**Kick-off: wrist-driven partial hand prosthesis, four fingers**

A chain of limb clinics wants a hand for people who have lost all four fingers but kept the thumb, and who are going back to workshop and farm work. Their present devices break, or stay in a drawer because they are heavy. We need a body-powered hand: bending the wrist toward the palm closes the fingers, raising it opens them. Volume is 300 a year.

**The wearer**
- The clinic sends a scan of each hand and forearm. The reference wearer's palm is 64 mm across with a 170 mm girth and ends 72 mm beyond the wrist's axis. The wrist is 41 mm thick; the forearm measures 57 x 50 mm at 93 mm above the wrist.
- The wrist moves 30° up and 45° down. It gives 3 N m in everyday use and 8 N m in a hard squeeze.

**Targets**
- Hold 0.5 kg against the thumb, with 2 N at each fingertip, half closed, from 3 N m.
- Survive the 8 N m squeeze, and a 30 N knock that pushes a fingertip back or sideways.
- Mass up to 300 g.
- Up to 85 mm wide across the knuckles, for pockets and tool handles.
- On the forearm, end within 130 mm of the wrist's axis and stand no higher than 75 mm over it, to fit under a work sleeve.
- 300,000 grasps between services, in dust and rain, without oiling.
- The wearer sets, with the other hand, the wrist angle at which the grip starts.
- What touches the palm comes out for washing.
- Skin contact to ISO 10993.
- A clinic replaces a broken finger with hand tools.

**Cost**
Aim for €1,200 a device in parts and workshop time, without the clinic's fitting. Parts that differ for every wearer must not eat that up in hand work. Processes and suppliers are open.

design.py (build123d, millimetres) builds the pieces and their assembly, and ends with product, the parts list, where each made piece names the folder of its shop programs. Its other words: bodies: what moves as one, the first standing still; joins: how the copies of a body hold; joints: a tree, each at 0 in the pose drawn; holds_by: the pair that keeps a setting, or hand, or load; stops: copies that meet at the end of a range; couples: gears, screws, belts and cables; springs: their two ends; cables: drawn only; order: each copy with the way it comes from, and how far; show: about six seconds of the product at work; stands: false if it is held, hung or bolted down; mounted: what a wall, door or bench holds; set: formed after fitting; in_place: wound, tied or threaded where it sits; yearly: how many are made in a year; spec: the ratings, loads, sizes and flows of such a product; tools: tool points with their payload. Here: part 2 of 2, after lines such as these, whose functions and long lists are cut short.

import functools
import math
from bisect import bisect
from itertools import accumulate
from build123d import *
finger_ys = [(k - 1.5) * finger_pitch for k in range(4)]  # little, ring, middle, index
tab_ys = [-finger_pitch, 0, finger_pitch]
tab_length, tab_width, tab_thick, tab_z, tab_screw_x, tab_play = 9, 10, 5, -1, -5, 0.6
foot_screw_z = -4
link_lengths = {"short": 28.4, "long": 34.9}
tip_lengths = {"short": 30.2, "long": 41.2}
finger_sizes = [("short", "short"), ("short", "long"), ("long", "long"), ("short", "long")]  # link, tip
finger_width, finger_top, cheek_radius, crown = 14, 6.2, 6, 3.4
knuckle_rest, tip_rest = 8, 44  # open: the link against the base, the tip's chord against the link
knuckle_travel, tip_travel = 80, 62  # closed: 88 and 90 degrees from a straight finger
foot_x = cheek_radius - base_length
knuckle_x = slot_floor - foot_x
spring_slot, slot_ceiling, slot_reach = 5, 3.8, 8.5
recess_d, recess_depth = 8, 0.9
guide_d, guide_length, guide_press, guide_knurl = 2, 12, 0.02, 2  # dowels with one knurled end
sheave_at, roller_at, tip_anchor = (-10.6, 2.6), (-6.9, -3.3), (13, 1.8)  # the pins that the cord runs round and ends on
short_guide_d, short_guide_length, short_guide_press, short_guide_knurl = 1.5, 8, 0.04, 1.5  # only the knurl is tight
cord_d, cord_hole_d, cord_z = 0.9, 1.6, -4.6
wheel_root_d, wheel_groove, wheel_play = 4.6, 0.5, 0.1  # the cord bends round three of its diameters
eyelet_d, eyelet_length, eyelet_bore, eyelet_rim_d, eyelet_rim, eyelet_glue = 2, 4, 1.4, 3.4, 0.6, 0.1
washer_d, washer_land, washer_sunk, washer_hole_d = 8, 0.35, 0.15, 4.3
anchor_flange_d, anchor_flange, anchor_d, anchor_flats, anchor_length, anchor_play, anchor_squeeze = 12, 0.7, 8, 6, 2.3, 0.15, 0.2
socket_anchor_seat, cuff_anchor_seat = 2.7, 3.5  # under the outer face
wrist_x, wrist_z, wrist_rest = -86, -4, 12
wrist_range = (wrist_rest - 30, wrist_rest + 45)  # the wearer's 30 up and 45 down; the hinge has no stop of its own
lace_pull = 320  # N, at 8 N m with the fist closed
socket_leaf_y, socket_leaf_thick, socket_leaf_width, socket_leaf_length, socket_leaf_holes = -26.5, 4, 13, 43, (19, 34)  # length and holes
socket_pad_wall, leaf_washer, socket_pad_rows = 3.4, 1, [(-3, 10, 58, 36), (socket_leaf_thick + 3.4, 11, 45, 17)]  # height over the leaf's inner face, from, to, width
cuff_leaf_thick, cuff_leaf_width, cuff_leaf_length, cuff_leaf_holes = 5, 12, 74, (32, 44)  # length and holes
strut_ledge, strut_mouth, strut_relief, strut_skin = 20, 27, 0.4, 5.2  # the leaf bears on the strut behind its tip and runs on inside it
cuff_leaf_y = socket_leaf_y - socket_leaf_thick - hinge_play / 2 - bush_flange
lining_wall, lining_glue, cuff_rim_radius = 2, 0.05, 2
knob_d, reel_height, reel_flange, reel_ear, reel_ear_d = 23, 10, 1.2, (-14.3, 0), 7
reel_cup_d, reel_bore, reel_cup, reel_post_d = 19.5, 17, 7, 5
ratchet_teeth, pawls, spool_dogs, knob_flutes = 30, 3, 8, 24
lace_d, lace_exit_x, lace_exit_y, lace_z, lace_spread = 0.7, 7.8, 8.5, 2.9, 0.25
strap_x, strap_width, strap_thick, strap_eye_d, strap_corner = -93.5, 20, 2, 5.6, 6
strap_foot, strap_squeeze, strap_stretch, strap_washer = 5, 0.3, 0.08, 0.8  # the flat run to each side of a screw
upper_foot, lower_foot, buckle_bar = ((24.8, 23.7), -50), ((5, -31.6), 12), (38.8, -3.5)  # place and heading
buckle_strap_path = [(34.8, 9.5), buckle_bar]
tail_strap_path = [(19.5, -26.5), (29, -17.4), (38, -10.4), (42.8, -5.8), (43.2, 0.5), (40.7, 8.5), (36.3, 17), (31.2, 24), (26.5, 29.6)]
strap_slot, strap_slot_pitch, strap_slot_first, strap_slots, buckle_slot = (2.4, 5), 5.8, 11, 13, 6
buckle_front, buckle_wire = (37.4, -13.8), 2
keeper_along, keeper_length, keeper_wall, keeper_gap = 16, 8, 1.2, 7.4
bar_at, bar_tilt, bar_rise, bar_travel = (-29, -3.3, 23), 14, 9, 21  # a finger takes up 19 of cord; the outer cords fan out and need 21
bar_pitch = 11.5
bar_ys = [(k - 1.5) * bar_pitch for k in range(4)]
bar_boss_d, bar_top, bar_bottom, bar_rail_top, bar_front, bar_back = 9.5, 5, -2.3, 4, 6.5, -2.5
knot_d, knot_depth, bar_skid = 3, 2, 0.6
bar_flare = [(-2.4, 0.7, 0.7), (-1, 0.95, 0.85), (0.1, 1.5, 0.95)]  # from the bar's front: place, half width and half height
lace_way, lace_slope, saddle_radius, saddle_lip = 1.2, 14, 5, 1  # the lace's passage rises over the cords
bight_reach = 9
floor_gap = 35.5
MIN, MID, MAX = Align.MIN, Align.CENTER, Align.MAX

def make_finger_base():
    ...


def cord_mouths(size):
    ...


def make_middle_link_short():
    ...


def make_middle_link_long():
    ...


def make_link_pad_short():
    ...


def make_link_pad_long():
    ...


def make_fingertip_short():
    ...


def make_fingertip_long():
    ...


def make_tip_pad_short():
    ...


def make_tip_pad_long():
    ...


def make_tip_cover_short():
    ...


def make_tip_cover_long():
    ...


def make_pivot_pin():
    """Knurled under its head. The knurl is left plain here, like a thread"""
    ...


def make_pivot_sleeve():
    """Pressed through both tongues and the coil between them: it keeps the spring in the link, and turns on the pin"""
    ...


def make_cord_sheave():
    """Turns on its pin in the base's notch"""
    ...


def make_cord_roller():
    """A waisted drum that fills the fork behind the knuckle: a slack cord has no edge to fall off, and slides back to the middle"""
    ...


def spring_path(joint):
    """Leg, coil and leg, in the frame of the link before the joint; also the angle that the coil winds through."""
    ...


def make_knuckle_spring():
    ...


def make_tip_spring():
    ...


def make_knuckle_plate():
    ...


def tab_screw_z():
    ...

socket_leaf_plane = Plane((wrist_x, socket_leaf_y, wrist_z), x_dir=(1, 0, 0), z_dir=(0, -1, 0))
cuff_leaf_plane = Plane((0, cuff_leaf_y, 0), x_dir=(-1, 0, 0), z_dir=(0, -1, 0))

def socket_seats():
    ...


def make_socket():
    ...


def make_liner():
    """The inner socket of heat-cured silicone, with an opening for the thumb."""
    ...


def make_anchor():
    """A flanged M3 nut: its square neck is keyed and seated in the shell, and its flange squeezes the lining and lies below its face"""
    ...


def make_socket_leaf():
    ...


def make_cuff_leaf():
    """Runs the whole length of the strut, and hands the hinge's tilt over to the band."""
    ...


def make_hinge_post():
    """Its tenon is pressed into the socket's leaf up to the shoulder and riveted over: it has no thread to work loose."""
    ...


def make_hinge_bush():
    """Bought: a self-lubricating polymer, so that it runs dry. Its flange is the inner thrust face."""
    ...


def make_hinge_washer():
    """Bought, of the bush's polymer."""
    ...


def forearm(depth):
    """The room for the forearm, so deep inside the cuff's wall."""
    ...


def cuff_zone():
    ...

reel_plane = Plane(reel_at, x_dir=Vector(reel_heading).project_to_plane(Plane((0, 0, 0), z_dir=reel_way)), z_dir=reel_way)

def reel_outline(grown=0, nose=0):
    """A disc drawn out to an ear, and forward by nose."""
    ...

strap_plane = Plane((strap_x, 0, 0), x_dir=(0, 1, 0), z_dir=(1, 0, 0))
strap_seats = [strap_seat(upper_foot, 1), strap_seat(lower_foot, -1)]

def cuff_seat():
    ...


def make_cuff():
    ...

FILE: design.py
def make_cuff_lining():
    """Closed-cell foam, cut from sheet to the outline of each wearer's cuff and glued in."""
    with BuildPart() as p:
        add(Solid.thicken(Shell((forearm(lining_glue).shell() & cuff_zone()).faces()), -lining_wall))
        with Locations(cuff_seat()):
            Hole(anchor_d / 2, 10)
    return p.part


def strap_line(foot, path):
    """The middle of a strap, from its cut end behind the screw."""
    screw, along = Vector(foot[0]), Vector(1, 0).rotate(Axis.Z, foot[1])
    points = [screw + along * strap_foot, *map(Vector, path)]
    return Wire([Edge.make_line(screw - along * strap_foot, points[0]), Edge.make_spline(points, [along, (points[-1] - points[-2]).normalized()])])


buckle_line, tail_line = strap_line(upper_foot, buckle_strap_path), strap_line(lower_foot, tail_strap_path)


def on_strap(line, distance):
    """The plane of the strap's middle at that distance from its screw; x runs along the strap."""
    at = (strap_foot + distance) / line.length
    return Plane(line @ at, x_dir=line % at, z_dir=(line % at).rotate(Axis.Z, -90))


def round_end(place):
    """What is cut off a strap's end, which lies at the plane's origin and looks along its x."""
    with BuildPart() as p:
        with BuildSketch(place):
            Rectangle(2 * strap_corner, strap_width + 2)
            with Locations((-0.2, 0)):
                RectangleRounded(3 * strap_corner, strap_width + 0.2, strap_corner, align=(MAX, MID), mode=Mode.SUBTRACT)
        extrude(amount=strap_thick, both=True)
    return p.part


def strap_band(line):
    sides = [[line @ (k / 40) + (line % (k / 40)).rotate(Axis.Z, turn) * (strap_thick / 2) for k in range(41)] for turn in (90, -90)]
    with BuildPart() as p:
        with BuildSketch():
            with BuildLine():
                for side in sides:
                    Spline(side)
                for k in (0, -1):
                    Line(sides[0][k], sides[1][k])
            make_face()
        extrude(amount=strap_width / 2, both=True)
        add(round_end(on_strap(line, -strap_foot).rotated((0, 0, 180))), mode=Mode.SUBTRACT)
        with Locations(on_strap(line, 0)):
            Cylinder(3.2 / 2, 2 * strap_thick, mode=Mode.SUBTRACT)
    return p.part


def make_tail_strap():
    with BuildPart() as p:
        add(strap_band(tail_line))
        with BuildSketch(*[on_strap(tail_line, strap_slot_first + k * strap_slot_pitch) for k in range(strap_slots)]):
            RectangleRounded(*strap_slot, 1)
        extrude(amount=1.5, both=True, mode=Mode.SUBTRACT)
        add(round_end(on_strap(tail_line, tail_line.length - strap_foot)), mode=Mode.SUBTRACT)
    return p.part


def make_buckle_strap():
    with BuildPart() as p:
        add(strap_band(buckle_line))
        with Locations(buckle_bar):  # the eye for the buckle's bar, and the notch for its tongue
            Cylinder(strap_eye_d / 2, strap_width)
            Hole((buckle_wire - strap_stretch) / 2)
            Cylinder(strap_eye_d / 2 + 0.3, 3, mode=Mode.SUBTRACT)
    return p.part


def make_keeper():
    with BuildPart() as p:
        with BuildSketch():
            RectangleRounded(strap_width + 0.3 + 2 * keeper_wall, keeper_gap + 2 * keeper_wall, 0.5 + keeper_wall)
            RectangleRounded(strap_width + 0.3, keeper_gap, 0.4, mode=Mode.SUBTRACT)
        extrude(amount=keeper_length / 2, both=True)
    return p.part


def make_buckle():
    """A bought watch buckle."""
    bar, front = Vector(buckle_bar), Vector(buckle_front)
    slot = on_strap(tail_line, strap_slot_first + buckle_slot * strap_slot_pitch)
    inner = strap_width / 2 + 0.3
    with BuildPart() as p:
        with BuildSketch(Plane.XY.offset(inner), Plane.XY.offset(-inner - buckle_wire)):
            SlotCenterPoint((bar + front) / 2, bar, buckle_wire + 1.2)
        extrude(amount=buckle_wire)
        with Locations(bar, front):
            Cylinder(buckle_wire / 2, 2 * inner + 1)
        with BuildSketch():
            knees = [bar, slot.origin - slot.z_dir * 1.7, slot.origin + slot.z_dir * 1.7, front + (0.9, -0.8)]
            for a, b in zip(knees, knees[1:]):
                SlotCenterPoint((a + b) / 2, a, 1.1)
            with Locations(bar):
                Circle(buckle_wire / 2 + 0.8)
        extrude(amount=1.2, both=True)
    return p.part


# ---------------------------------------------------------------- lace reel, bought
def make_reel_housing():
    with BuildPart() as p:
        extrude(reel_outline(), reel_flange)
        Cylinder(reel_cup_d / 2, reel_cup, align=(MID, MID, MIN))
        with BuildSketch(), Locations((lace_exit_x, 0)):  # lace exits
            RectangleRounded(8, 2 * lace_exit_y + 4, 1.5, align=(MAX, MID))
        extrude(amount=lace_z + 1.6)
        with BuildSketch(Plane.XY.offset(reel_flange)):
            Circle(reel_bore / 2)
            Circle(reel_post_d / 2, mode=Mode.SUBTRACT)
        extrude(amount=reel_cup, mode=Mode.SUBTRACT)
        with BuildSketch(Plane.XY.offset(reel_cup - 2)), PolarLocations(reel_bore / 2, ratchet_teeth):  # ratchet ring
            Polygon((-0.3, -0.75), (0.7, 0.7), (-0.3, 0.7), align=None)
        extrude(amount=2, mode=Mode.SUBTRACT)
        with Locations(*[Plane((lace_exit_x, side * lace_exit_y, lace_z), z_dir=(1, side * lace_spread, 0)) for side in (1, -1)]):
            Hole(0.6, 9)
        with Locations((*reel_ear, 0)):
            Hole(2.7 / 2, 2)
        with Locations((0, 0, reel_cup)):  # centre screw, which keeps the knob on
            Cylinder(1.5, reel_height - reel_cup - 1.2, align=(MID, MID, MIN))
    return p.part


def make_reel_cap():
    with BuildPart() as p:
        Cylinder(3.6, 1.2, align=(MID, MID, MIN))
        fillet(p.edges().sort_by(Axis.Z)[-1], 0.7)
        with BuildSketch(Plane.XY.offset(1.2)):
            RegularPolygon(0.75, 6, major_radius=False)
        extrude(amount=-0.8, mode=Mode.SUBTRACT)
    return p.part


spool_top = reel_cup - 2.4


def dog_teeth(turn):
    with BuildSketch(Plane.XY.offset(spool_top)) as s, PolarLocations(4.2, spool_dogs, start_angle=turn):
        Trapezoid(1.9, 1.8, 69, rotation=90)
    return s.sketch


def make_reel_spool():
    """Takes up both ends of the lace; the knob drives it by face teeth"""
    with BuildPart() as p:
        with BuildSketch(Plane.XZ):
            bore, rim, low = reel_post_d / 2 + 0.1, reel_bore / 2 - 0.3, reel_flange + 0.1
            Polygon((bore, low), (rim, low), (rim, low + 0.7), (5, low + 0.7), (5, spool_top - 0.8), (rim, spool_top - 0.8), (rim, spool_top), (bore, spool_top), align=None)
        revolve(axis=Axis.Z)
        extrude(dog_teeth(0), 1)
    return p.part


def make_reel_knob():
    rim, low, under = knob_d / 2, lace_z + 2.2, reel_cup + 0.2
    with BuildPart() as p:
        with BuildSketch(Plane.XZ):
            with BuildLine():
                Polyline((rim, low + 2.4), (rim, low), (reel_cup_d / 2 + 0.3, low), (reel_cup_d / 2 + 0.3, under), (5.4, under), (5.4, spool_top + 1.1), (reel_post_d / 2 + 0.1, spool_top + 1.1), (reel_post_d / 2 + 0.1, under),
                         (1.6, under), (1.6, reel_height - 1.3), (5.7, reel_height - 1.3), (6.3, reel_height - 0.2))
                ThreePointArc((6.3, reel_height - 0.2), (7.1, reel_height), (7.9, reel_height - 0.6))
                ThreePointArc((7.9, reel_height - 0.6), (rim - 1.1, reel_height - 1.4), (rim, low + 2.4))
            make_face()
        revolve(axis=Axis.Z)
        extrude(dog_teeth(180 / spool_dogs).moved(Pos(0, 0, 0.1)), 1.2)
        with BuildSketch(Plane.XY.offset(reel_cup - 1.8)), PolarLocations(0, pawls):  # sprung pawls
            Polygon((4.8, -2), (7.3, -3.2), (reel_bore / 2 - 0.05, 0.6), (7.6, 0.8), (6.9, -1.9), (5, -1), align=None)
        extrude(amount=1.7)
        with PolarLocations(rim + 0.6, knob_flutes):
            Cylinder(0.9, 2 * reel_height, mode=Mode.SUBTRACT)
    return p.part


# ---------------------------------------------------------------- cable bar
lace_plane = Plane((bar_back, 0, 0)).rotated((0, -lace_slope, 0))
saddle_front = bar_front - bar_back - saddle_lip


def cord_flare():
    """A bell mouth in the bar's front, round which a cord fans out."""
    with BuildPart() as p:
        for x, half_width, half_height in bar_flare:
            with BuildSketch(Plane.YZ.offset(x)):
                Ellipse(half_width, half_height)
        loft()
    return p.part


def make_cable_bar():
    with BuildPart() as p:
        with BuildSketch(Plane.XY.offset(bar_bottom)), Locations(*[(0, y) for y in bar_ys]):
            Circle(bar_boss_d / 2)
        extrude(amount=bar_top - bar_bottom)
        fillet(p.edges().group_by(Axis.Z)[-1], 1.8)
        chamfer(p.edges().group_by(Axis.Z)[0], bar_skid)
        with BuildPart() as rail:
            with BuildSketch(Plane.XY.offset(bar_bottom)), Locations((bar_front, 0)):
                RectangleRounded(bar_front - bar_back, 3 * bar_pitch + bar_boss_d + 1, 3, align=(MAX, MID))
            extrude(amount=bar_rail_top - bar_bottom)
            fillet(rail.edges().group_by(Axis.Z)[-1], 1.2)
        with Locations(*[(0, y, bar_top) for y in bar_ys]):  # M3 inserts; each screw clamps its cord on the floor
            CounterBoreHole(3.2 / 2, 4 / 2, 4, bar_top + cord_hole_d / 2 - 0.2)
        with Locations(*[Plane((-bar_boss_d / 2, y, 0), z_dir=(-1, 0, 0)) for y in bar_ys]):  # once set, each cord is knotted in this recess
            CounterBoreHole(cord_hole_d / 2, knot_d / 2, knot_depth, 14)
        add([cord_flare().moved(Pos(bar_front, y)) for y in bar_ys], mode=Mode.SUBTRACT)
        with BuildSketch(lace_plane):  # the lace turns round this saddle, so that the bar can swing on it
            Rectangle(30, 2 * bar_pitch + lace_way)
            with Locations((saddle_front, 0)):
                RectangleRounded(30, 2 * bar_pitch - lace_way, saddle_radius, align=(MAX, MID), mode=Mode.SUBTRACT)
        extrude(amount=lace_way / 2, both=True, mode=Mode.SUBTRACT)
    return p.part


# ---------------------------------------------------------------- standard parts
def hex_socket(top, key, depth):
    with BuildPart() as p:
        with BuildSketch(Plane.XY.offset(top)):
            RegularPolygon(key / 2, 6, major_radius=False)
        extrude(amount=-depth)
    return p.part


def countersunk_screw(d, length, head_d, head, key):
    with BuildPart() as p:
        with BuildSketch(Plane.XZ):
            Polygon((0, 0), (head_d / 2, 0), *([(head_d / 2, (head_d - d) / 2 - head)] if head > (head_d - d) / 2 + 0.05 else []), (d / 2, -head), (d / 2, 0.1 * d - length), (0.4 * d, -length), (0, -length), align=None)
        revolve(axis=Axis.Z)
        add(hex_socket(0, key, 0.4 * d), mode=Mode.SUBTRACT)
    return p.part


def button_screw(d, length, head_d, head, key):
    with BuildPart() as p:
        with BuildSketch(Plane.XZ):
            with BuildLine():
                Polyline((0.4 * d, head), (0, head), (0, -length), (0.4 * d, -length), (d / 2, 0.12 * d - length), (d / 2, 0), (head_d / 2, 0), (head_d / 2, 0.15 * head))
                RadiusArc((head_d / 2, 0.15 * head), (0.4 * d, head), -0.55 * head_d)
            make_face()
        revolve(axis=Axis.Z)
        add(hex_socket(head, key, 0.35 * d), mode=Mode.SUBTRACT)
    return p.part


def set_screw(d, length, key):
    with BuildPart() as p:
        Cylinder(d / 2, length, align=(MID, MID, MAX))
        chamfer(p.edges().sort_by(Axis.Z)[0], 0.12 * d)
        add(hex_socket(0, key, 0.6 * d), mode=Mode.SUBTRACT)
    return p.part


def finishing_washer(bore, head_d):
    rim, depth = washer_d / 2, washer_land + (washer_d - washer_hole_d) / 2
    with BuildPart() as p:
        with BuildSketch(Plane.XZ):
            Polygon((head_d / 2, 0), (rim, 0), (rim, -washer_land), (washer_hole_d / 2, -depth), (bore / 2, -depth), (bore / 2, (bore - head_d) / 2), align=None)
        revolve(axis=Axis.Z)
    return p.part


def insert(d, length):
    with BuildPart() as p:
        Cylinder((d + 1) / 2, length, align=(MID, MID, MAX))
        Hole(d / 2)
    return p.part


def plain_washer(bore, d, thick):
    with BuildPart() as p:
        Cylinder(d / 2, thick, align=(MID, MID, MIN))
        Hole(bore / 2)
    return p.part


def eyelet():
    with BuildPart() as p:
        Cylinder(eyelet_d / 2, eyelet_length, align=(MID, MID, MAX))
        chamfer(p.edges().sort_by(Axis.Z)[0], 0.15)
        Cylinder(eyelet_rim_d / 2, eyelet_rim, align=(MID, MID, MIN))
        Hole(eyelet_bore / 2)
        fillet(p.edges().group_by(Axis.Z)[-1].sort_by(SortBy.RADIUS)[0], 0.8)
    return p.part


def dowel(d, length, knurl, raised=0):
    with BuildPart() as p:
        Cylinder(d / 2, length, align=(MID, MID, MIN))
        with Locations((0, 0, length)):  # straight knurl on the end that goes in last
            Cylinder((d + raised) / 2, knurl, align=(MID, MID, MAX))
        chamfer([p.edges().filter_by(GeomType.CIRCLE).sort_by(Axis.Z)[k] for k in (0, -1)], 0.1 * d)
        with Locations((0, 0, length)), PolarLocations((d + raised) / 2 + 0.06, 10):
            Box(0.2, 0.2, knurl, (0, 0, 45), align=(MID, MID, MAX), mode=Mode.SUBTRACT)
    return p.part


# ---------------------------------------------------------------- places
hand = Pos(0, 0, floor_gap) * Rot(0, 0, -90)
cuff = hand * Pos(wrist_x, 0, wrist_z) * Rot(0, wrist_rest, 0)
bases = [hand * Pos(knuckle_x, y, 0) for y in finger_ys]
links = [base * Rot(0, knuckle_rest, 0) for base in bases]
link_ends = [link * Pos(link_lengths[size[0]], 0, 0) for link, size in zip(links, finger_sizes)]
tips = [end * Rot(0, tip_rest, 0) for end in link_ends]
bar = hand * Pos(bar_at) * Rot(0, bar_tilt, 0)
reel = cuff * Location(reel_plane)
socket_leaf = hand * Location(socket_leaf_plane)
cuff_leaf = cuff * Location(cuff_leaf_plane)
strap = cuff * Location(strap_plane)
strap_feet = [cuff * Location(place) for place in strap_seats]
lining_seats = [*[hand * Location(place) for place in socket_seats()], cuff * Location(cuff_seat())]
thumbward, littleward = Rot(-90, 0, 0), Rot(90, 0, 0)  # z toward the thumb, or toward the little finger

if __name__ == "__main__":
    keeper_place = strap * Location(on_strap(buckle_line, keeper_along).offset(strap_thick / 2 + 0.3 - keeper_gap / 2)) * Rot(0, 90, 90)
    finger_base, link_short, pad_short = make_finger_base(), make_middle_link_short(), make_link_pad_short()
    tip_long, tip_pad_long, cover_long = make_fingertip_long(), make_tip_pad_long(), make_tip_cover_long()
    pivot_pin, sleeve, knuckle_spring, tip_spring, anchor = make_pivot_pin(), make_pivot_sleeve(), make_knuckle_spring(), make_tip_spring(), make_anchor()
    sheave, roller, cord_eyelet, insert_25, insert_3 = make_cord_sheave(), make_cord_roller(), eyelet(), insert(2.5, 4), insert(3, 4)
    guide_pin, short_guide_pin = dowel(guide_d, guide_length, guide_knurl), dowel(short_guide_d, short_guide_length, short_guide_knurl, short_guide_press)
    finger_screw, cord_screw, strap_screw, large_washer = button_screw(2.5, 6, 4.7, 1.4, 1.5), set_screw(3, 5, 1.5), button_screw(3, 6, 5.7, 1.65, 2), plain_washer(3.2, 9, strap_washer)
    socket_leaf_screw, socket_leaf_washer, cuff_leaf_screw = button_screw(4, 8, 7.6, 2.2, 2.5), plain_washer(4.3, 12, leaf_washer), countersunk_screw(3, 10, 6.72, 1.86, 2)
    plate_screw, liner_screw, lining_washer = countersunk_screw(3, 10, 6.72, 1.86, 2), countersunk_screw(3, 5, 6.72, 1.86, 2), finishing_washer(3.2, 6.72)
    assembly = Compound(children=[
        cuff * make_cuff(),  # Cuff-1
        cuff * make_cuff_lining(),  # Cuff lining-1
        strap * make_tail_strap(),  # Tail strap-1
        strap * make_buckle_strap(),  # Buckle strap-1
        strap * make_buckle(),  # Buckle-1
        keeper_place * make_keeper(),  # Keeper-1
        *[place * Pos(0, 0, strap_thick - strap_squeeze) * large_washer for place in strap_feet],  # Strap washer
        *[place * Pos(0, 0, strap_thick - strap_squeeze + strap_washer) * strap_screw for place in strap_feet],  # Strap screw
        reel * make_reel_housing(),  # Reel housing-1
        reel * make_reel_spool(),  # Reel spool-1
        reel * make_reel_knob(),  # Reel knob-1
        reel * Pos(0, 0, reel_height - 1.2) * make_reel_cap(),  # Reel cap-1
        reel * Pos(*reel_ear, reel_flange) * button_screw(2.5, 5, 4.7, 1.4, 1.5),  # Reel screw-1
        cuff_leaf * make_cuff_leaf(),  # Cuff leaf-1
        socket_leaf * make_socket_leaf(),  # Socket leaf-1
        cuff_leaf * make_hinge_bush(),  # Hinge bush-1
        cuff_leaf * Pos(0, 0, cuff_leaf_thick) * make_hinge_washer(),  # Hinge washer-1
        socket_leaf * Pos(0, 0, socket_leaf_thick) * make_hinge_post(),  # Hinge post-1
        *[socket_leaf * Pos(x, 0, socket_leaf_thick + socket_pad_wall) * socket_leaf_washer for x in socket_leaf_holes],  # Socket leaf washer
        *[socket_leaf * Pos(x, 0, socket_leaf_thick + socket_pad_wall + leaf_washer) * socket_leaf_screw for x in socket_leaf_holes],  # Socket leaf screw
        *[cuff_leaf * Pos(x, 0, cuff_leaf_thick + strut_skin) * cuff_leaf_screw for x in cuff_leaf_holes],  # Cuff leaf screw
        *[place * insert_3 for place in [*strap_feet, *[bar * Pos(0, y, bar_top) for y in bar_ys]]],  # Insert M3
        hand * make_socket(),  # Socket-1
        hand * make_liner(),  # Liner-1
        *[place * Pos(0, 0, -washer_sunk) * liner_screw for place in lining_seats[:2]],  # Liner screw
        lining_seats[2] * Pos(0, 0, -washer_sunk) * countersunk_screw(3, 6, 6.72, 1.86, 2),  # Lining screw-1
        *[place * Pos(0, 0, -washer_sunk) * lining_washer for place in lining_seats],  # Lining washer
        *[place * Pos(0, 0, -depth - anchor_length) * anchor for place, depth in zip(lining_seats, (socket_anchor_seat, socket_anchor_seat, cuff_anchor_seat))],  # Anchor
        hand * make_knuckle_plate(),  # Knuckle plate-1
        *[hand * Pos(tab_screw_x, y, tab_screw_z()) * Rot(180, 0, 0) * plate_screw for y in tab_ys],  # Plate screw
        *[place * finger_base for place in bases],  # Finger base
        *[place * insert_25 for place in [*[base * Pos(foot_x, 0, foot_screw_z) * Rot(0, -90, 0) for base in bases], reel * Pos(*reel_ear)]],  # Insert M2.5
        *[hand * Pos(0, y, foot_screw_z) * Rot(0, -90, 0) * finger_screw for y in finger_ys],  # Finger screw
        *[links[k] * link_short for k in (0, 1, 3)],  # Middle link short
        links[2] * make_middle_link_long(),  # Middle link long-1
        *[links[k] * pad_short for k in (0, 1, 3)],  # Link pad short
        links[2] * make_link_pad_long(),  # Link pad long-1
        tips[0] * make_fingertip_short(),  # Fingertip short-1
        *[place * tip_long for place in tips[1:]],  # Fingertip long
        tips[0] * make_tip_pad_short(),  # Tip pad short-1
        *[place * tip_pad_long for place in tips[1:]],  # Tip pad long
        tips[0] * make_tip_cover_short(),  # Tip cover short-1
        *[place * cover_long for place in tips[1:]],  # Tip cover long
        *[place * Pos(0, finger_width / 2 - recess_depth, 0) * thumbward * pivot_pin for place in bases + tips],  # Pivot pin
        *[place * thumbward * sleeve for place in links + link_ends],  # Pivot sleeve
        *[place * knuckle_spring for place in bases],  # Knuckle spring
        *[place * tip_spring for place in link_ends],  # Tip spring
        *[place * Pos(x, -guide_length / 2, z) * thumbward * guide_pin for base, tip in zip(bases, tips) for place, (x, z) in ((base, roller_at), (tip, tip_anchor))],  # Guide pin
        *[place * Pos(sheave_at[0], short_guide_length / 2, sheave_at[1]) * littleward * short_guide_pin for place in bases],  # Guide pin short
        *[place * Pos(sheave_at[0], 0, sheave_at[1]) * littleward * sheave for place in bases],  # Cord sheave
        *[place * Pos(roller_at[0], 0, roller_at[1]) * thumbward * roller for place in bases],  # Cord roller
        *[link * Location(mouth) * cord_eyelet for link, (size, _) in zip(links, finger_sizes) for mouth in cord_mouths(size)],  # Cord eyelet
        bar * make_cable_bar(),  # Cable bar-1
        *[bar * Pos(0, y, bar_top) * cord_screw for y in bar_ys],  # Cord screw
    ])


def at(place, *point):
    return [round(v, 2) for v in (place * Pos(*point)).position]


def way(place, *direction):
    return [round(v, 4) for v in ((place * Pos(*direction)).position - place.position).normalized()]


def taut(*stations):
    """Points and directions of a cord that runs straight from each station (body, point) to the next, or leaves it along the direction given."""
    out = []
    for k, (body, point, *given) in enumerate(stations):
        before, after = Vector(stations[max(k - 1, 0)][1]), Vector(stations[min(k + 1, len(stations) - 1)][1])
        out.append([body, point, given[0] if given else [round(v, 4) for v in (after - before).normalized()]])
    return out


def round_pin(body, place, centre, d, angles, turn):
    """Stations of a cord that lies round a pin or wheel, clockwise (turn 1) or the other way as seen from the little-finger side."""
    r = (d + cord_d) / 2 + 0.02
    return [(body, at(place, centre[0] + r * math.cos(a), 0, centre[1] + r * math.sin(a)), way(place, turn * math.sin(a), 0, -turn * math.cos(a))) for a in map(math.radians, angles)]


fingers = ["little", "ring", "middle", "index"]
numbers = {"link": [f"{size[0]}-{[s[0] for s in finger_sizes[:k + 1]].count(size[0])}" for k, size in enumerate(finger_sizes)],
           "tip": [f"{size[1]}-{[s[1] for s in finger_sizes[:k + 1]].count(size[1])}" for k, size in enumerate(finger_sizes)]}
link_names, link_pad_names = ([f"{name} {n}" for n in numbers["link"]] for name in ("Middle link", "Link pad"))
tip_names, tip_pad_names, cover_names = ([f"{name} {n}" for n in numbers["tip"]] for name in ("Fingertip", "Tip pad", "Tip cover"))


def copies(name, *which):
    return [f"{name}-{k}" for k in which]


link_fittings = [[*copies("Pivot sleeve", n, n + 4), *copies("Cord eyelet", 2 * n - 1, 2 * n)] for n in (1, 2, 3, 4)]


def finger_cord(k):
    link, tip, length = f"{fingers[k]} link", f"{fingers[k]} tip", link_lengths[finger_sizes[k][0]]
    over_sheave = round_pin("hand", bases[k], sheave_at, wheel_root_d, (65, 22, -21), 1)
    leaves, arrives, mouth = at(bar, bar_front + 0.6, bar_ys[k], -0.3), over_sheave[0][1], slot_reach - eyelet_rim
    span = [round(v, 4) for v in (Vector(arrives) - Vector(leaves)).normalized()]
    return taut(*[("bar", at(bar, x, bar_ys[k], -0.3), way(bar, 1, 0, 0)) for x in (0.5 - bar_boss_d / 2, bar_front - 1.5)], ("bar", leaves, span), ("hand", arrives, span),
                *over_sheave[1:], *round_pin("hand", bases[k], roller_at, wheel_root_d, (159, 215, 272), -1),
                *[(link, at(links[k], x, 0, cord_z), way(links[k], 1, 0, 0)) for x in (mouth, length - mouth)],
                *round_pin(tip, tips[k], tip_anchor, guide_d, (128, 45, -35, -110), 1), (tip, at(tips[k], tip_anchor[0] - 4.5, 0, tip_anchor[1] - 1.6)))


def lace():
    runs, passage = [], bar * Location(lace_plane)
    for side in (-1, 1):
        leaves, arrives = at(reel, lace_exit_x + 0.4, side * lace_exit_y, lace_z), at(passage, -0.7, side * bar_pitch, 0)
        span = [round(v, 4) for v in (Vector(arrives) - Vector(leaves)).normalized()]
        runs.append([["cuff", at(reel, -5.6, 0, lace_z + 0.35 * side), way(reel, 0, side, 0)],
                     *[["cuff", at(reel, lace_exit_x - back, side * (lace_exit_y - back * lace_spread), lace_z), way(reel, 1, side * lace_spread, 0)] for back in (8.5, 1.5)], ["cuff", leaves, span], ["bar", arrives, span],
                     *[["bar", at(passage, x, side * bar_pitch, 0), way(passage, 1, 0, 0)] for x in (1.5, saddle_front)],
                     ["bar", at(passage, saddle_front + bight_reach * 0.5 ** 0.5, side * bar_pitch * 0.5 ** 0.5, 0), way(passage, bight_reach, -side * bar_pitch, 0)]])
    return runs[0] + [["bar", at(passage, saddle_front + bight_reach, 0, 0), way(passage, 0, 1, 0)]] + [[body, point, [-v for v in direction]] for body, point, direction in runs[1][::-1]]


def spring_ends(joint, place, bodies):
    path = spring_path(joint)[0]
    return {"from": [bodies[0], at(place, *(path[0] @ 0))], "to": [bodies[1], at(place, *(path[-1] @ 1))]}


def put(names, place=hand, direction=(0, 0, 1), travel=30):
    return {"put": names if isinstance(names, list) else [names], "from": way(place, *direction), "travel": travel}


def finger_steps(k):
    """A spring is dropped into the link and caught by its sleeve. The fork then comes down on its free leg and winds it, and only two parts are held for the pin."""
    n, base, link, tip = k + 1, bases[k], links[k], tips[k]
    return [{"group": f"{fingers[k]} base", "steps": [{"put": [f"Finger base-{n}"]}, put(f"Insert M2.5-{n}", base, (-1, 0, 0), 10), put(f"Cord sheave-{n}", base, (-0.5, 0, 1), 10), put(f"Cord roller-{n}", base, (0, 0, -1), 10),
                                                      put(f"Guide pin short-{n}", base, (0, -1, 0), 14), put(f"Guide pin-{2 * n - 1}", base, (0, 1, 0), 18)]},
            {"group": f"{fingers[k]} tip", "steps": [{"put": [tip_names[k]]}, put(tip_pad_names[k], tip, (0, 0, -1), 12), put(f"Guide pin-{2 * n}", tip, (0, 1, 0), 18)]},
            {"group": fingers[k], "steps": [{"put": [link_names[k]]}, put(link_pad_names[k], link, (0, 0, -1), 15),
                                            put(f"Cord eyelet-{2 * n - 1}", link, (-1, 0, 0), 20), put(f"Cord eyelet-{2 * n}", link, (1, 0, 0), 20),
                                            put(f"Tip spring-{n}", link, (0, 0, -1), 15), put(f"Pivot sleeve-{n + 4}", link, (0, 1, 0), 14),
                                            put(f"Knuckle spring-{n}", link, (0, 0, -1), 15), put(f"Pivot sleeve-{n}", link, (0, 1, 0), 14),
                                            put(f"@{fingers[k]} tip", link, (1, 0, 0.35), 25), put(f"Pivot pin-{n + 4}", base, (0, 1, 0), 18),
                                            put(f"@{fingers[k]} base", base, (-0.5, 0, 1), 25), put(f"Pivot pin-{n}", base, (0, 1, 0), 18)]}]


reel_unit = "lace reel 23 mm with ratchet and pull-to-release knob"
strap_unit = "watch strap 20 mm, extra long, with keeper and buckle"
composite = {"material": "PA6-GF30", "finish": "#23262b plastic"}
urethane = {"material": "TPU", "finish": "#4a4f54 plastic"}
band = {"bought": strap_unit, "material": "TPU", "finish": "#24272c plastic"}
acetal = {"material": "acetal (POM)", "finish": "black plastic"}
lacquered = {"material": "PA12", "finish": "#1b1f24 paint"}
stainless = {"material": "stainless steel 303", "finish": "stainless steel"}
bearing_polymer = {"material": "PA6", "finish": "#3a3d42 plastic"}
black_screw = {"material": "stainless steel 304", "finish": "blackened steel"}
wrist_axis = way(hand, 0, 1, 0)
closing = wrist_range[1]

product = {
    "name": "Wrist-driven partial hand prosthesis with four fingers",
    "yearly": 300,
    "pieces": {
        "Cuff": {"folder": "cuff", **lacquered},
        "Cuff lining": {"folder": "cuff_lining", "material": "foam", "finish": "#30353b plastic"},
        "Tail strap": {**band, "grams": 4},
        "Buckle strap": {**band, "grams": 2},
        "Keeper": {**band, "grams": 0.7},
        "Buckle": {"bought": strap_unit, "material": "stainless steel 316", "finish": "stainless steel", "grams": 3},
        "Strap washer": {"bought": "large washer ISO 7093 for M3, 3.2 x 9 x 0.8", **black_screw, "grams": 0.35},
        "Strap screw": {"bought": "ISO7380 M3x6", **black_screw},
        "Reel housing": {"bought": reel_unit, "material": "PC", "finish": "#17191c plastic", "grams": 2},
        "Reel spool": {"bought": reel_unit, "material": "acetal (POM)", "finish": "#d8d8d0 plastic", "grams": 0.6},
        "Reel knob": {"bought": reel_unit, "material": "PC", "finish": "#22252b plastic", "grams": 1.7},
        "Reel cap": {"bought": reel_unit, "material": "stainless steel 304", "finish": "stainless steel", "grams": 0.4},
        "Reel screw": {"bought": "ISO7380 M2.5x5", "finish": "stainless steel"},
        "Cuff leaf": {"folder": "cuff_leaf", "material": "aluminium 7075-T6", "finish": "#1b1f24 anodised"},
        "Socket leaf": {"folder": "socket_leaf", "material": "stainless spring steel 301", "finish": "stainless steel"},

        "Hinge bush": {"bought": "dry-running polymer flanged bush 10 x 12 x 6, flange 18 x 1, ISO 3547, 80 MPa", **bearing_polymer, "grams": 0.5},
        "Hinge washer": {"bought": "dry-running polymer thrust washer 10 x 18 x 1, 80 MPa", **bearing_polymer, "grams": 0.25},
        "Hinge post": {"folder": "hinge_post", "material": "stainless steel 304", "finish": "blackened steel", "set": True},
        "Socket leaf screw": {"bought": "ISO7380 M4x8", **black_screw},
        "Socket leaf washer": {"bought": "large washer ISO 7093 for M4, 4.3 x 12 x 1", **black_screw, "grams": 0.8},
        "Cuff leaf screw": {"bought": "ISO10642 M3x10", **black_screw},
        "Insert M3": {"bought": "INSERT M3x4", "finish": "nickel"},
        "Insert M2.5": {"bought": "INSERT M2.5x4"},
        "Socket": {"folder": "socket", **lacquered},
        "Liner": {"folder": "liner", "material": "silicone", "finish": "#6b7075 plastic"},
        "Liner screw": {"bought": "ISO10642 M3x5", "finish": "stainless steel"},
        "Lining screw": {"bought": "ISO10642 M3x6", "finish": "stainless steel"},
        "Lining washer": {"bought": "countersunk finishing washer for M3, 8 mm", **stainless, "grams": 0.3},
        "Anchor": {"folder": "anchor", "material": "stainless steel 316", "finish": "stainless steel"},  # it lies on the skin
        "Knuckle plate": {"folder": "knuckle_plate", "material": "aluminium 6061-T6", "finish": "aluminium"},
        "Plate screw": {"bought": "ISO10642 M3x10", "finish": "stainless steel"},
        "Finger base": {"folder": "finger_base", **composite},
        "Finger screw": {"bought": "ISO7380 M2.5x6", "finish": "stainless steel"},
        **{f"{name} {size}": {"folder": f"{name} {size}".lower().replace(" ", "_"), **made_of} for size in ("short", "long")
           for name, made_of in (("Middle link", composite), ("Link pad", urethane), ("Fingertip", composite), ("Tip pad", urethane), ("Tip cover", {"material": "silicone", "finish": "#2c3233 plastic"}))},
        "Pivot pin": {"folder": "pivot_pin", **stainless},
        "Pivot sleeve": {"folder": "pivot_sleeve", **acetal},
        "Knuckle spring": {"folder": "knuckle_spring", "material": "stainless spring steel 301", "finish": "stainless steel"},
        "Tip spring": {"folder": "tip_spring", "material": "stainless spring steel 301", "finish": "stainless steel"},
        "Guide pin": {"bought": "dowel pin 2 x 12 with one knurled end", **stainless, "grams": 0.3},
        "Guide pin short": {"bought": "hardened dowel pin 1.5 x 8 with one knurled end", "material": "stainless steel 420", "finish": "stainless steel", "grams": 0.11},
        "Cord sheave": {"folder": "cord_sheave", **acetal},
        "Cord roller": {"folder": "cord_roller", **acetal},
        "Cord eyelet": {"bought": "polished thread-guide eyelet 2 x 4, bore 1.4", "material": "stainless steel 304", "finish": "stainless steel", "grams": 0.08},
        "Cable bar": {"folder": "cable_bar", "material": "PA12", "finish": "#191a22 plastic"},
        "Cord screw": {"bought": "ISO4026 M3x5", "finish": "stainless steel"},
    },
    "bodies": {
        "cuff": ["Cuff-1"],
        "dial": ["Reel knob-1", "Reel spool-1"],
        "hand": ["Socket-1", "Liner-1", "Knuckle plate-1", "Socket leaf-1", "Hinge post-1", *copies("Plate screw", 1, 2, 3), *copies("Guide pin", 1, 3, 5, 7),
                 *[c for name in ("Socket leaf screw", "Socket leaf washer", "Liner screw", "Lining washer", "Anchor") for c in copies(name, 1, 2)],
                 *[c for name in ("Finger base", "Insert M2.5", "Finger screw", "Pivot pin", "Guide pin short", "Cord sheave", "Cord roller", "Knuckle spring") for c in copies(name, 1, 2, 3, 4)]],
        "bar": ["Cable bar-1", *copies("Insert M3", 3, 4, 5, 6), *copies("Cord screw", 1, 2, 3, 4)],
        **{f"{f} link": [link_names[k], link_pad_names[k], f"Tip spring-{k + 1}", *link_fittings[k]] for k, f in enumerate(fingers)},
        **{f"{f} tip": [tip_names[k], tip_pad_names[k], cover_names[k], f"Pivot pin-{k + 5}", f"Guide pin-{2 * k + 2}"] for k, f in enumerate(fingers)},
    },
    "joins": [  # the three screws in the anchors go in dry, so that the liner comes out to be washed; the others take locking compound, which is not listed here
        ["Cuff lining-1", "Cuff-1", "glue"], ["Hinge bush-1", "Cuff leaf-1", "press"], ["Hinge post-1", "Socket leaf-1", "stake"],
        ["Insert M2.5-5", "Cuff-1", "press"],
        *[[f"Insert M3-{k + 1}", host, "press"] for k, host in enumerate(["Cuff-1"] * 2 + ["Cable bar-1"] * 4)],
        *[join for k in range(4) for join in (
            [link_pad_names[k], link_names[k], "overmould"], [tip_pad_names[k], tip_names[k], "overmould"], [cover_names[k], tip_names[k], "press"],
            *[[c, f"Finger base-{k + 1}", "press"] for c in (f"Pivot pin-{k + 1}", f"Insert M2.5-{k + 1}", f"Guide pin short-{k + 1}", f"Guide pin-{2 * k + 1}")],
            *[[c, link_names[k], how] for c, how in zip(link_fittings[k], ("press", "press", "glue", "glue"))],
            *[[c, tip_names[k], "press"] for c in (f"Pivot pin-{k + 5}", f"Guide pin-{2 * k + 2}")])],
    ],
    "joints": [
        {"name": "wrist", "type": "hinge", "on": "cuff", "moves": "hand", "at": at(cuff, 0, cuff_leaf_y, 0), "axis": wrist_axis, "range": list(wrist_range), "holds_by": "hand"},
        # The dial sets the lace's length, and so the wrist angle at which the fingers start; pulled up, it lets go. Only its turn is listed
        {"name": "dial", "type": "hinge", "on": "cuff", "moves": "dial", "at": at(reel, 0, 0, lace_z), "axis": way(reel, 0, 0, -1), "holds_by": ["Reel knob-1", "Reel housing-1"]},
        {"name": "bar", "type": "slide", "on": "hand", "moves": "bar", "at": at(bar, 0, 0, 0), "axis": way(hand * Rot(0, bar_rise, 0), -1, 0, 0), "range": [0, bar_travel]},
        *[{"name": f"{f} knuckle", "type": "hinge", "on": "hand", "moves": f"{f} link", "at": at(bases[k], 0, 0, 0), "axis": wrist_axis, "range": [0, knuckle_travel]} for k, f in enumerate(fingers)],
        *[{"name": f"{f} middle joint", "type": "hinge", "on": f"{f} link", "moves": f"{f} tip", "at": at(tips[k], 0, 0, 0), "axis": wrist_axis, "range": [0, tip_travel]} for k, f in enumerate(fingers)],
    ],
    "stops": [*[{"joint": f"{f} knuckle", "at": angle, "between": [link_names[k], f"Finger base-{k + 1}"]} for k, f in enumerate(fingers) for angle in (0, knuckle_travel)],
              *[{"joint": f"{f} middle joint", "at": angle, "between": [tip_names[k], link_names[k]]} for k, f in enumerate(fingers) for angle in (0, tip_travel)]],
    # Lace and cords only pull: with the wrist raised further than drawn they go slack, and the fingers stay on their open stops. Bent right down, the wrist draws
    # 35 of lace: 7 are slack, and 7 are lost in stretch and in the give of frame and arm. A finger's two joints share one cord and settle on what they grasp.
    "couples": [{"follows": "bar", "drive": "wrist", "ratio": bar_travel / closing, "cable": True},
                *[{"follows": f"{f} knuckle", "drive": "bar", "ratio": knuckle_travel / bar_travel, "cable": True} for k, f in enumerate(fingers)],
                *[{"follows": f"{f} middle joint", "drive": "bar", "ratio": tip_travel / bar_travel, "cable": True} for k, f in enumerate(fingers)]],
    "springs": [*[{"copy": f"Knuckle spring-{k + 1}", **spring_ends("knuckle", bases[k], ("hand", f"{f} link"))} for k, f in enumerate(fingers)],
                *[{"copy": f"Tip spring-{k + 1}", **spring_ends("tip", link_ends[k], (f"{f} link", f"{f} tip"))} for k, f in enumerate(fingers)]],
    # No supply, motor or sensor: the wearer's wrist is the only drive. The lace is a loop from the reel through the bar; each finger has a braided polyethylene cord from its screw in the bar to the pin in its tip.
    "cables": [{"d": lace_d, "finish": "#4b565c plastic", "through": lace()}, *[{"d": cord_d, "finish": "#8d929a plastic", "through": finger_cord(k)} for k in range(4)]],
    "order": [
        *[step for k in range(4) for step in finger_steps(k)],
        {"group": "fingers", "steps": [{"put": ["Knuckle plate-1"]}, *[put(f"@{f}") for f in fingers], put(copies("Finger screw", 1, 2, 3, 4), hand, (-1, 0, 0), 18)]},
        {"group": "hand", "steps": [{"put": ["Socket-1"]}, put("@fingers", hand, (1, 0, 0), 15), put(copies("Plate screw", 1, 2, 3), hand, (0, 0, -1), 20), put("Liner-1", hand, (-1, 0, 0), 70),
                                    *[{"put": [f"Anchor-{k + 1}"], "path": [[7 * v for v in way(lining_seats[k], 0, 0, -1)], [30 * v for v in way(hand, -1, 0, 0)]]} for k in (0, 1)],
                                    *[put(f"{name}-{k + 1}", lining_seats[k], travel=10) for k in (0, 1) for name in ("Lining washer", "Liner screw")]]},
        {"group": "hinge", "steps": [{"put": ["Cuff leaf-1"]}, put("Hinge bush-1", cuff_leaf, (0, 0, -1), 10), put("Hinge washer-1", cuff_leaf, travel=10),
                                     put("Socket leaf-1", cuff_leaf, (0, 0, -1), 10), put("Hinge post-1", cuff_leaf, travel=16)]},
        {"group": "bar", "steps": [{"put": ["Cable bar-1"]}, put(copies("Insert M3", 3, 4, 5, 6), bar, travel=8), put(copies("Cord screw", 1, 2, 3, 4), bar, travel=8)]},
        {"put": ["Cuff-1"]},
        *[put(f"Insert M3-{k + 1}", foot, travel=10) for k, foot in enumerate(strap_feet)], put("Insert M2.5-5", reel, travel=10),
        put("@hinge", cuff_leaf, (-1, 0, 0), 70), put(copies("Cuff leaf screw", 1, 2), cuff_leaf, travel=12),
        put("Cuff lining-1", cuff, (-1, 0, 0), 120),
        put("Anchor-3", lining_seats[2], (0, 0, -1), 10), *[put(name, lining_seats[2], travel=10) for name in ("Lining washer-3", "Lining screw-1")],
        {"put": ["Reel housing-1", "Reel spool-1", "Reel knob-1", "Reel cap-1"], "path": [[3 * v for v in way(reel, -1, 0, 0)], [30 * v for v in way(reel, 0, 0, 1)]]},
        put("Reel screw-1", reel, travel=15),
        put(["Buckle strap-1", "Keeper-1", "Buckle-1"], strap_feet[0], travel=20), put("Strap washer-1", strap_feet[0], travel=10), put("Strap screw-1", strap_feet[0], travel=10),
        {"put": ["Tail strap-1"], "in_place": "threaded"}, put("Strap washer-2", strap_feet[1], travel=10), put("Strap screw-2", strap_feet[1], travel=10),
        put("@hand", hand, (1, 0, 0), 40), *[put(copies(name, 1, 2), socket_leaf, travel=12) for name in ("Socket leaf washer", "Socket leaf screw")], put("@bar"),
        *[put(cover, tip, (1, 0, -0.1), 30) for cover, tip in zip(cover_names, tips)],  # after the cords are tied to the pins that these hide
    ],
    "tools": [{"on": cover_names[2], "at": at(tips[2], tip_lengths["long"] - cheek_radius - 5, 0, -4), "payload_kg": 0.5}],
    "show": [{"move": {"dial": 180}, "seconds": 1}, {"move": {"wrist": closing}, "seconds": 1.6}, {"move": {"wrist": 0}, "seconds": 1.2}, {"move": {"wrist": 32}, "seconds": 1.1}, {"move": {"wrist": 0}, "seconds": 1.1}],
    "stands": False,
    "mounted": ["Cuff-1"],  # strapped to the forearm; the socket also sits on the wearer's hand
    "spec": {"grams": 240,
             "work": [{"drive": "wrist", "by": "hand", "out": "middle knuckle", "travel": knuckle_travel, "newtons": 100}],  # N mm, half closed, from 3 N m at the wrist: 2 N at a fingertip
             "loads": [{"on": "Reel housing-1", "newtons": lace_pull, "way": way(cuff, 0.84, -0.08, -0.54), "at": at(reel, lace_exit_x, 0, lace_z)},
                       *[{"on": tip_names[2], "newtons": 30, "way": way(tips[2], *knock)} for knock in ((0, 0, 1), (0, 1, 0))]]},
}
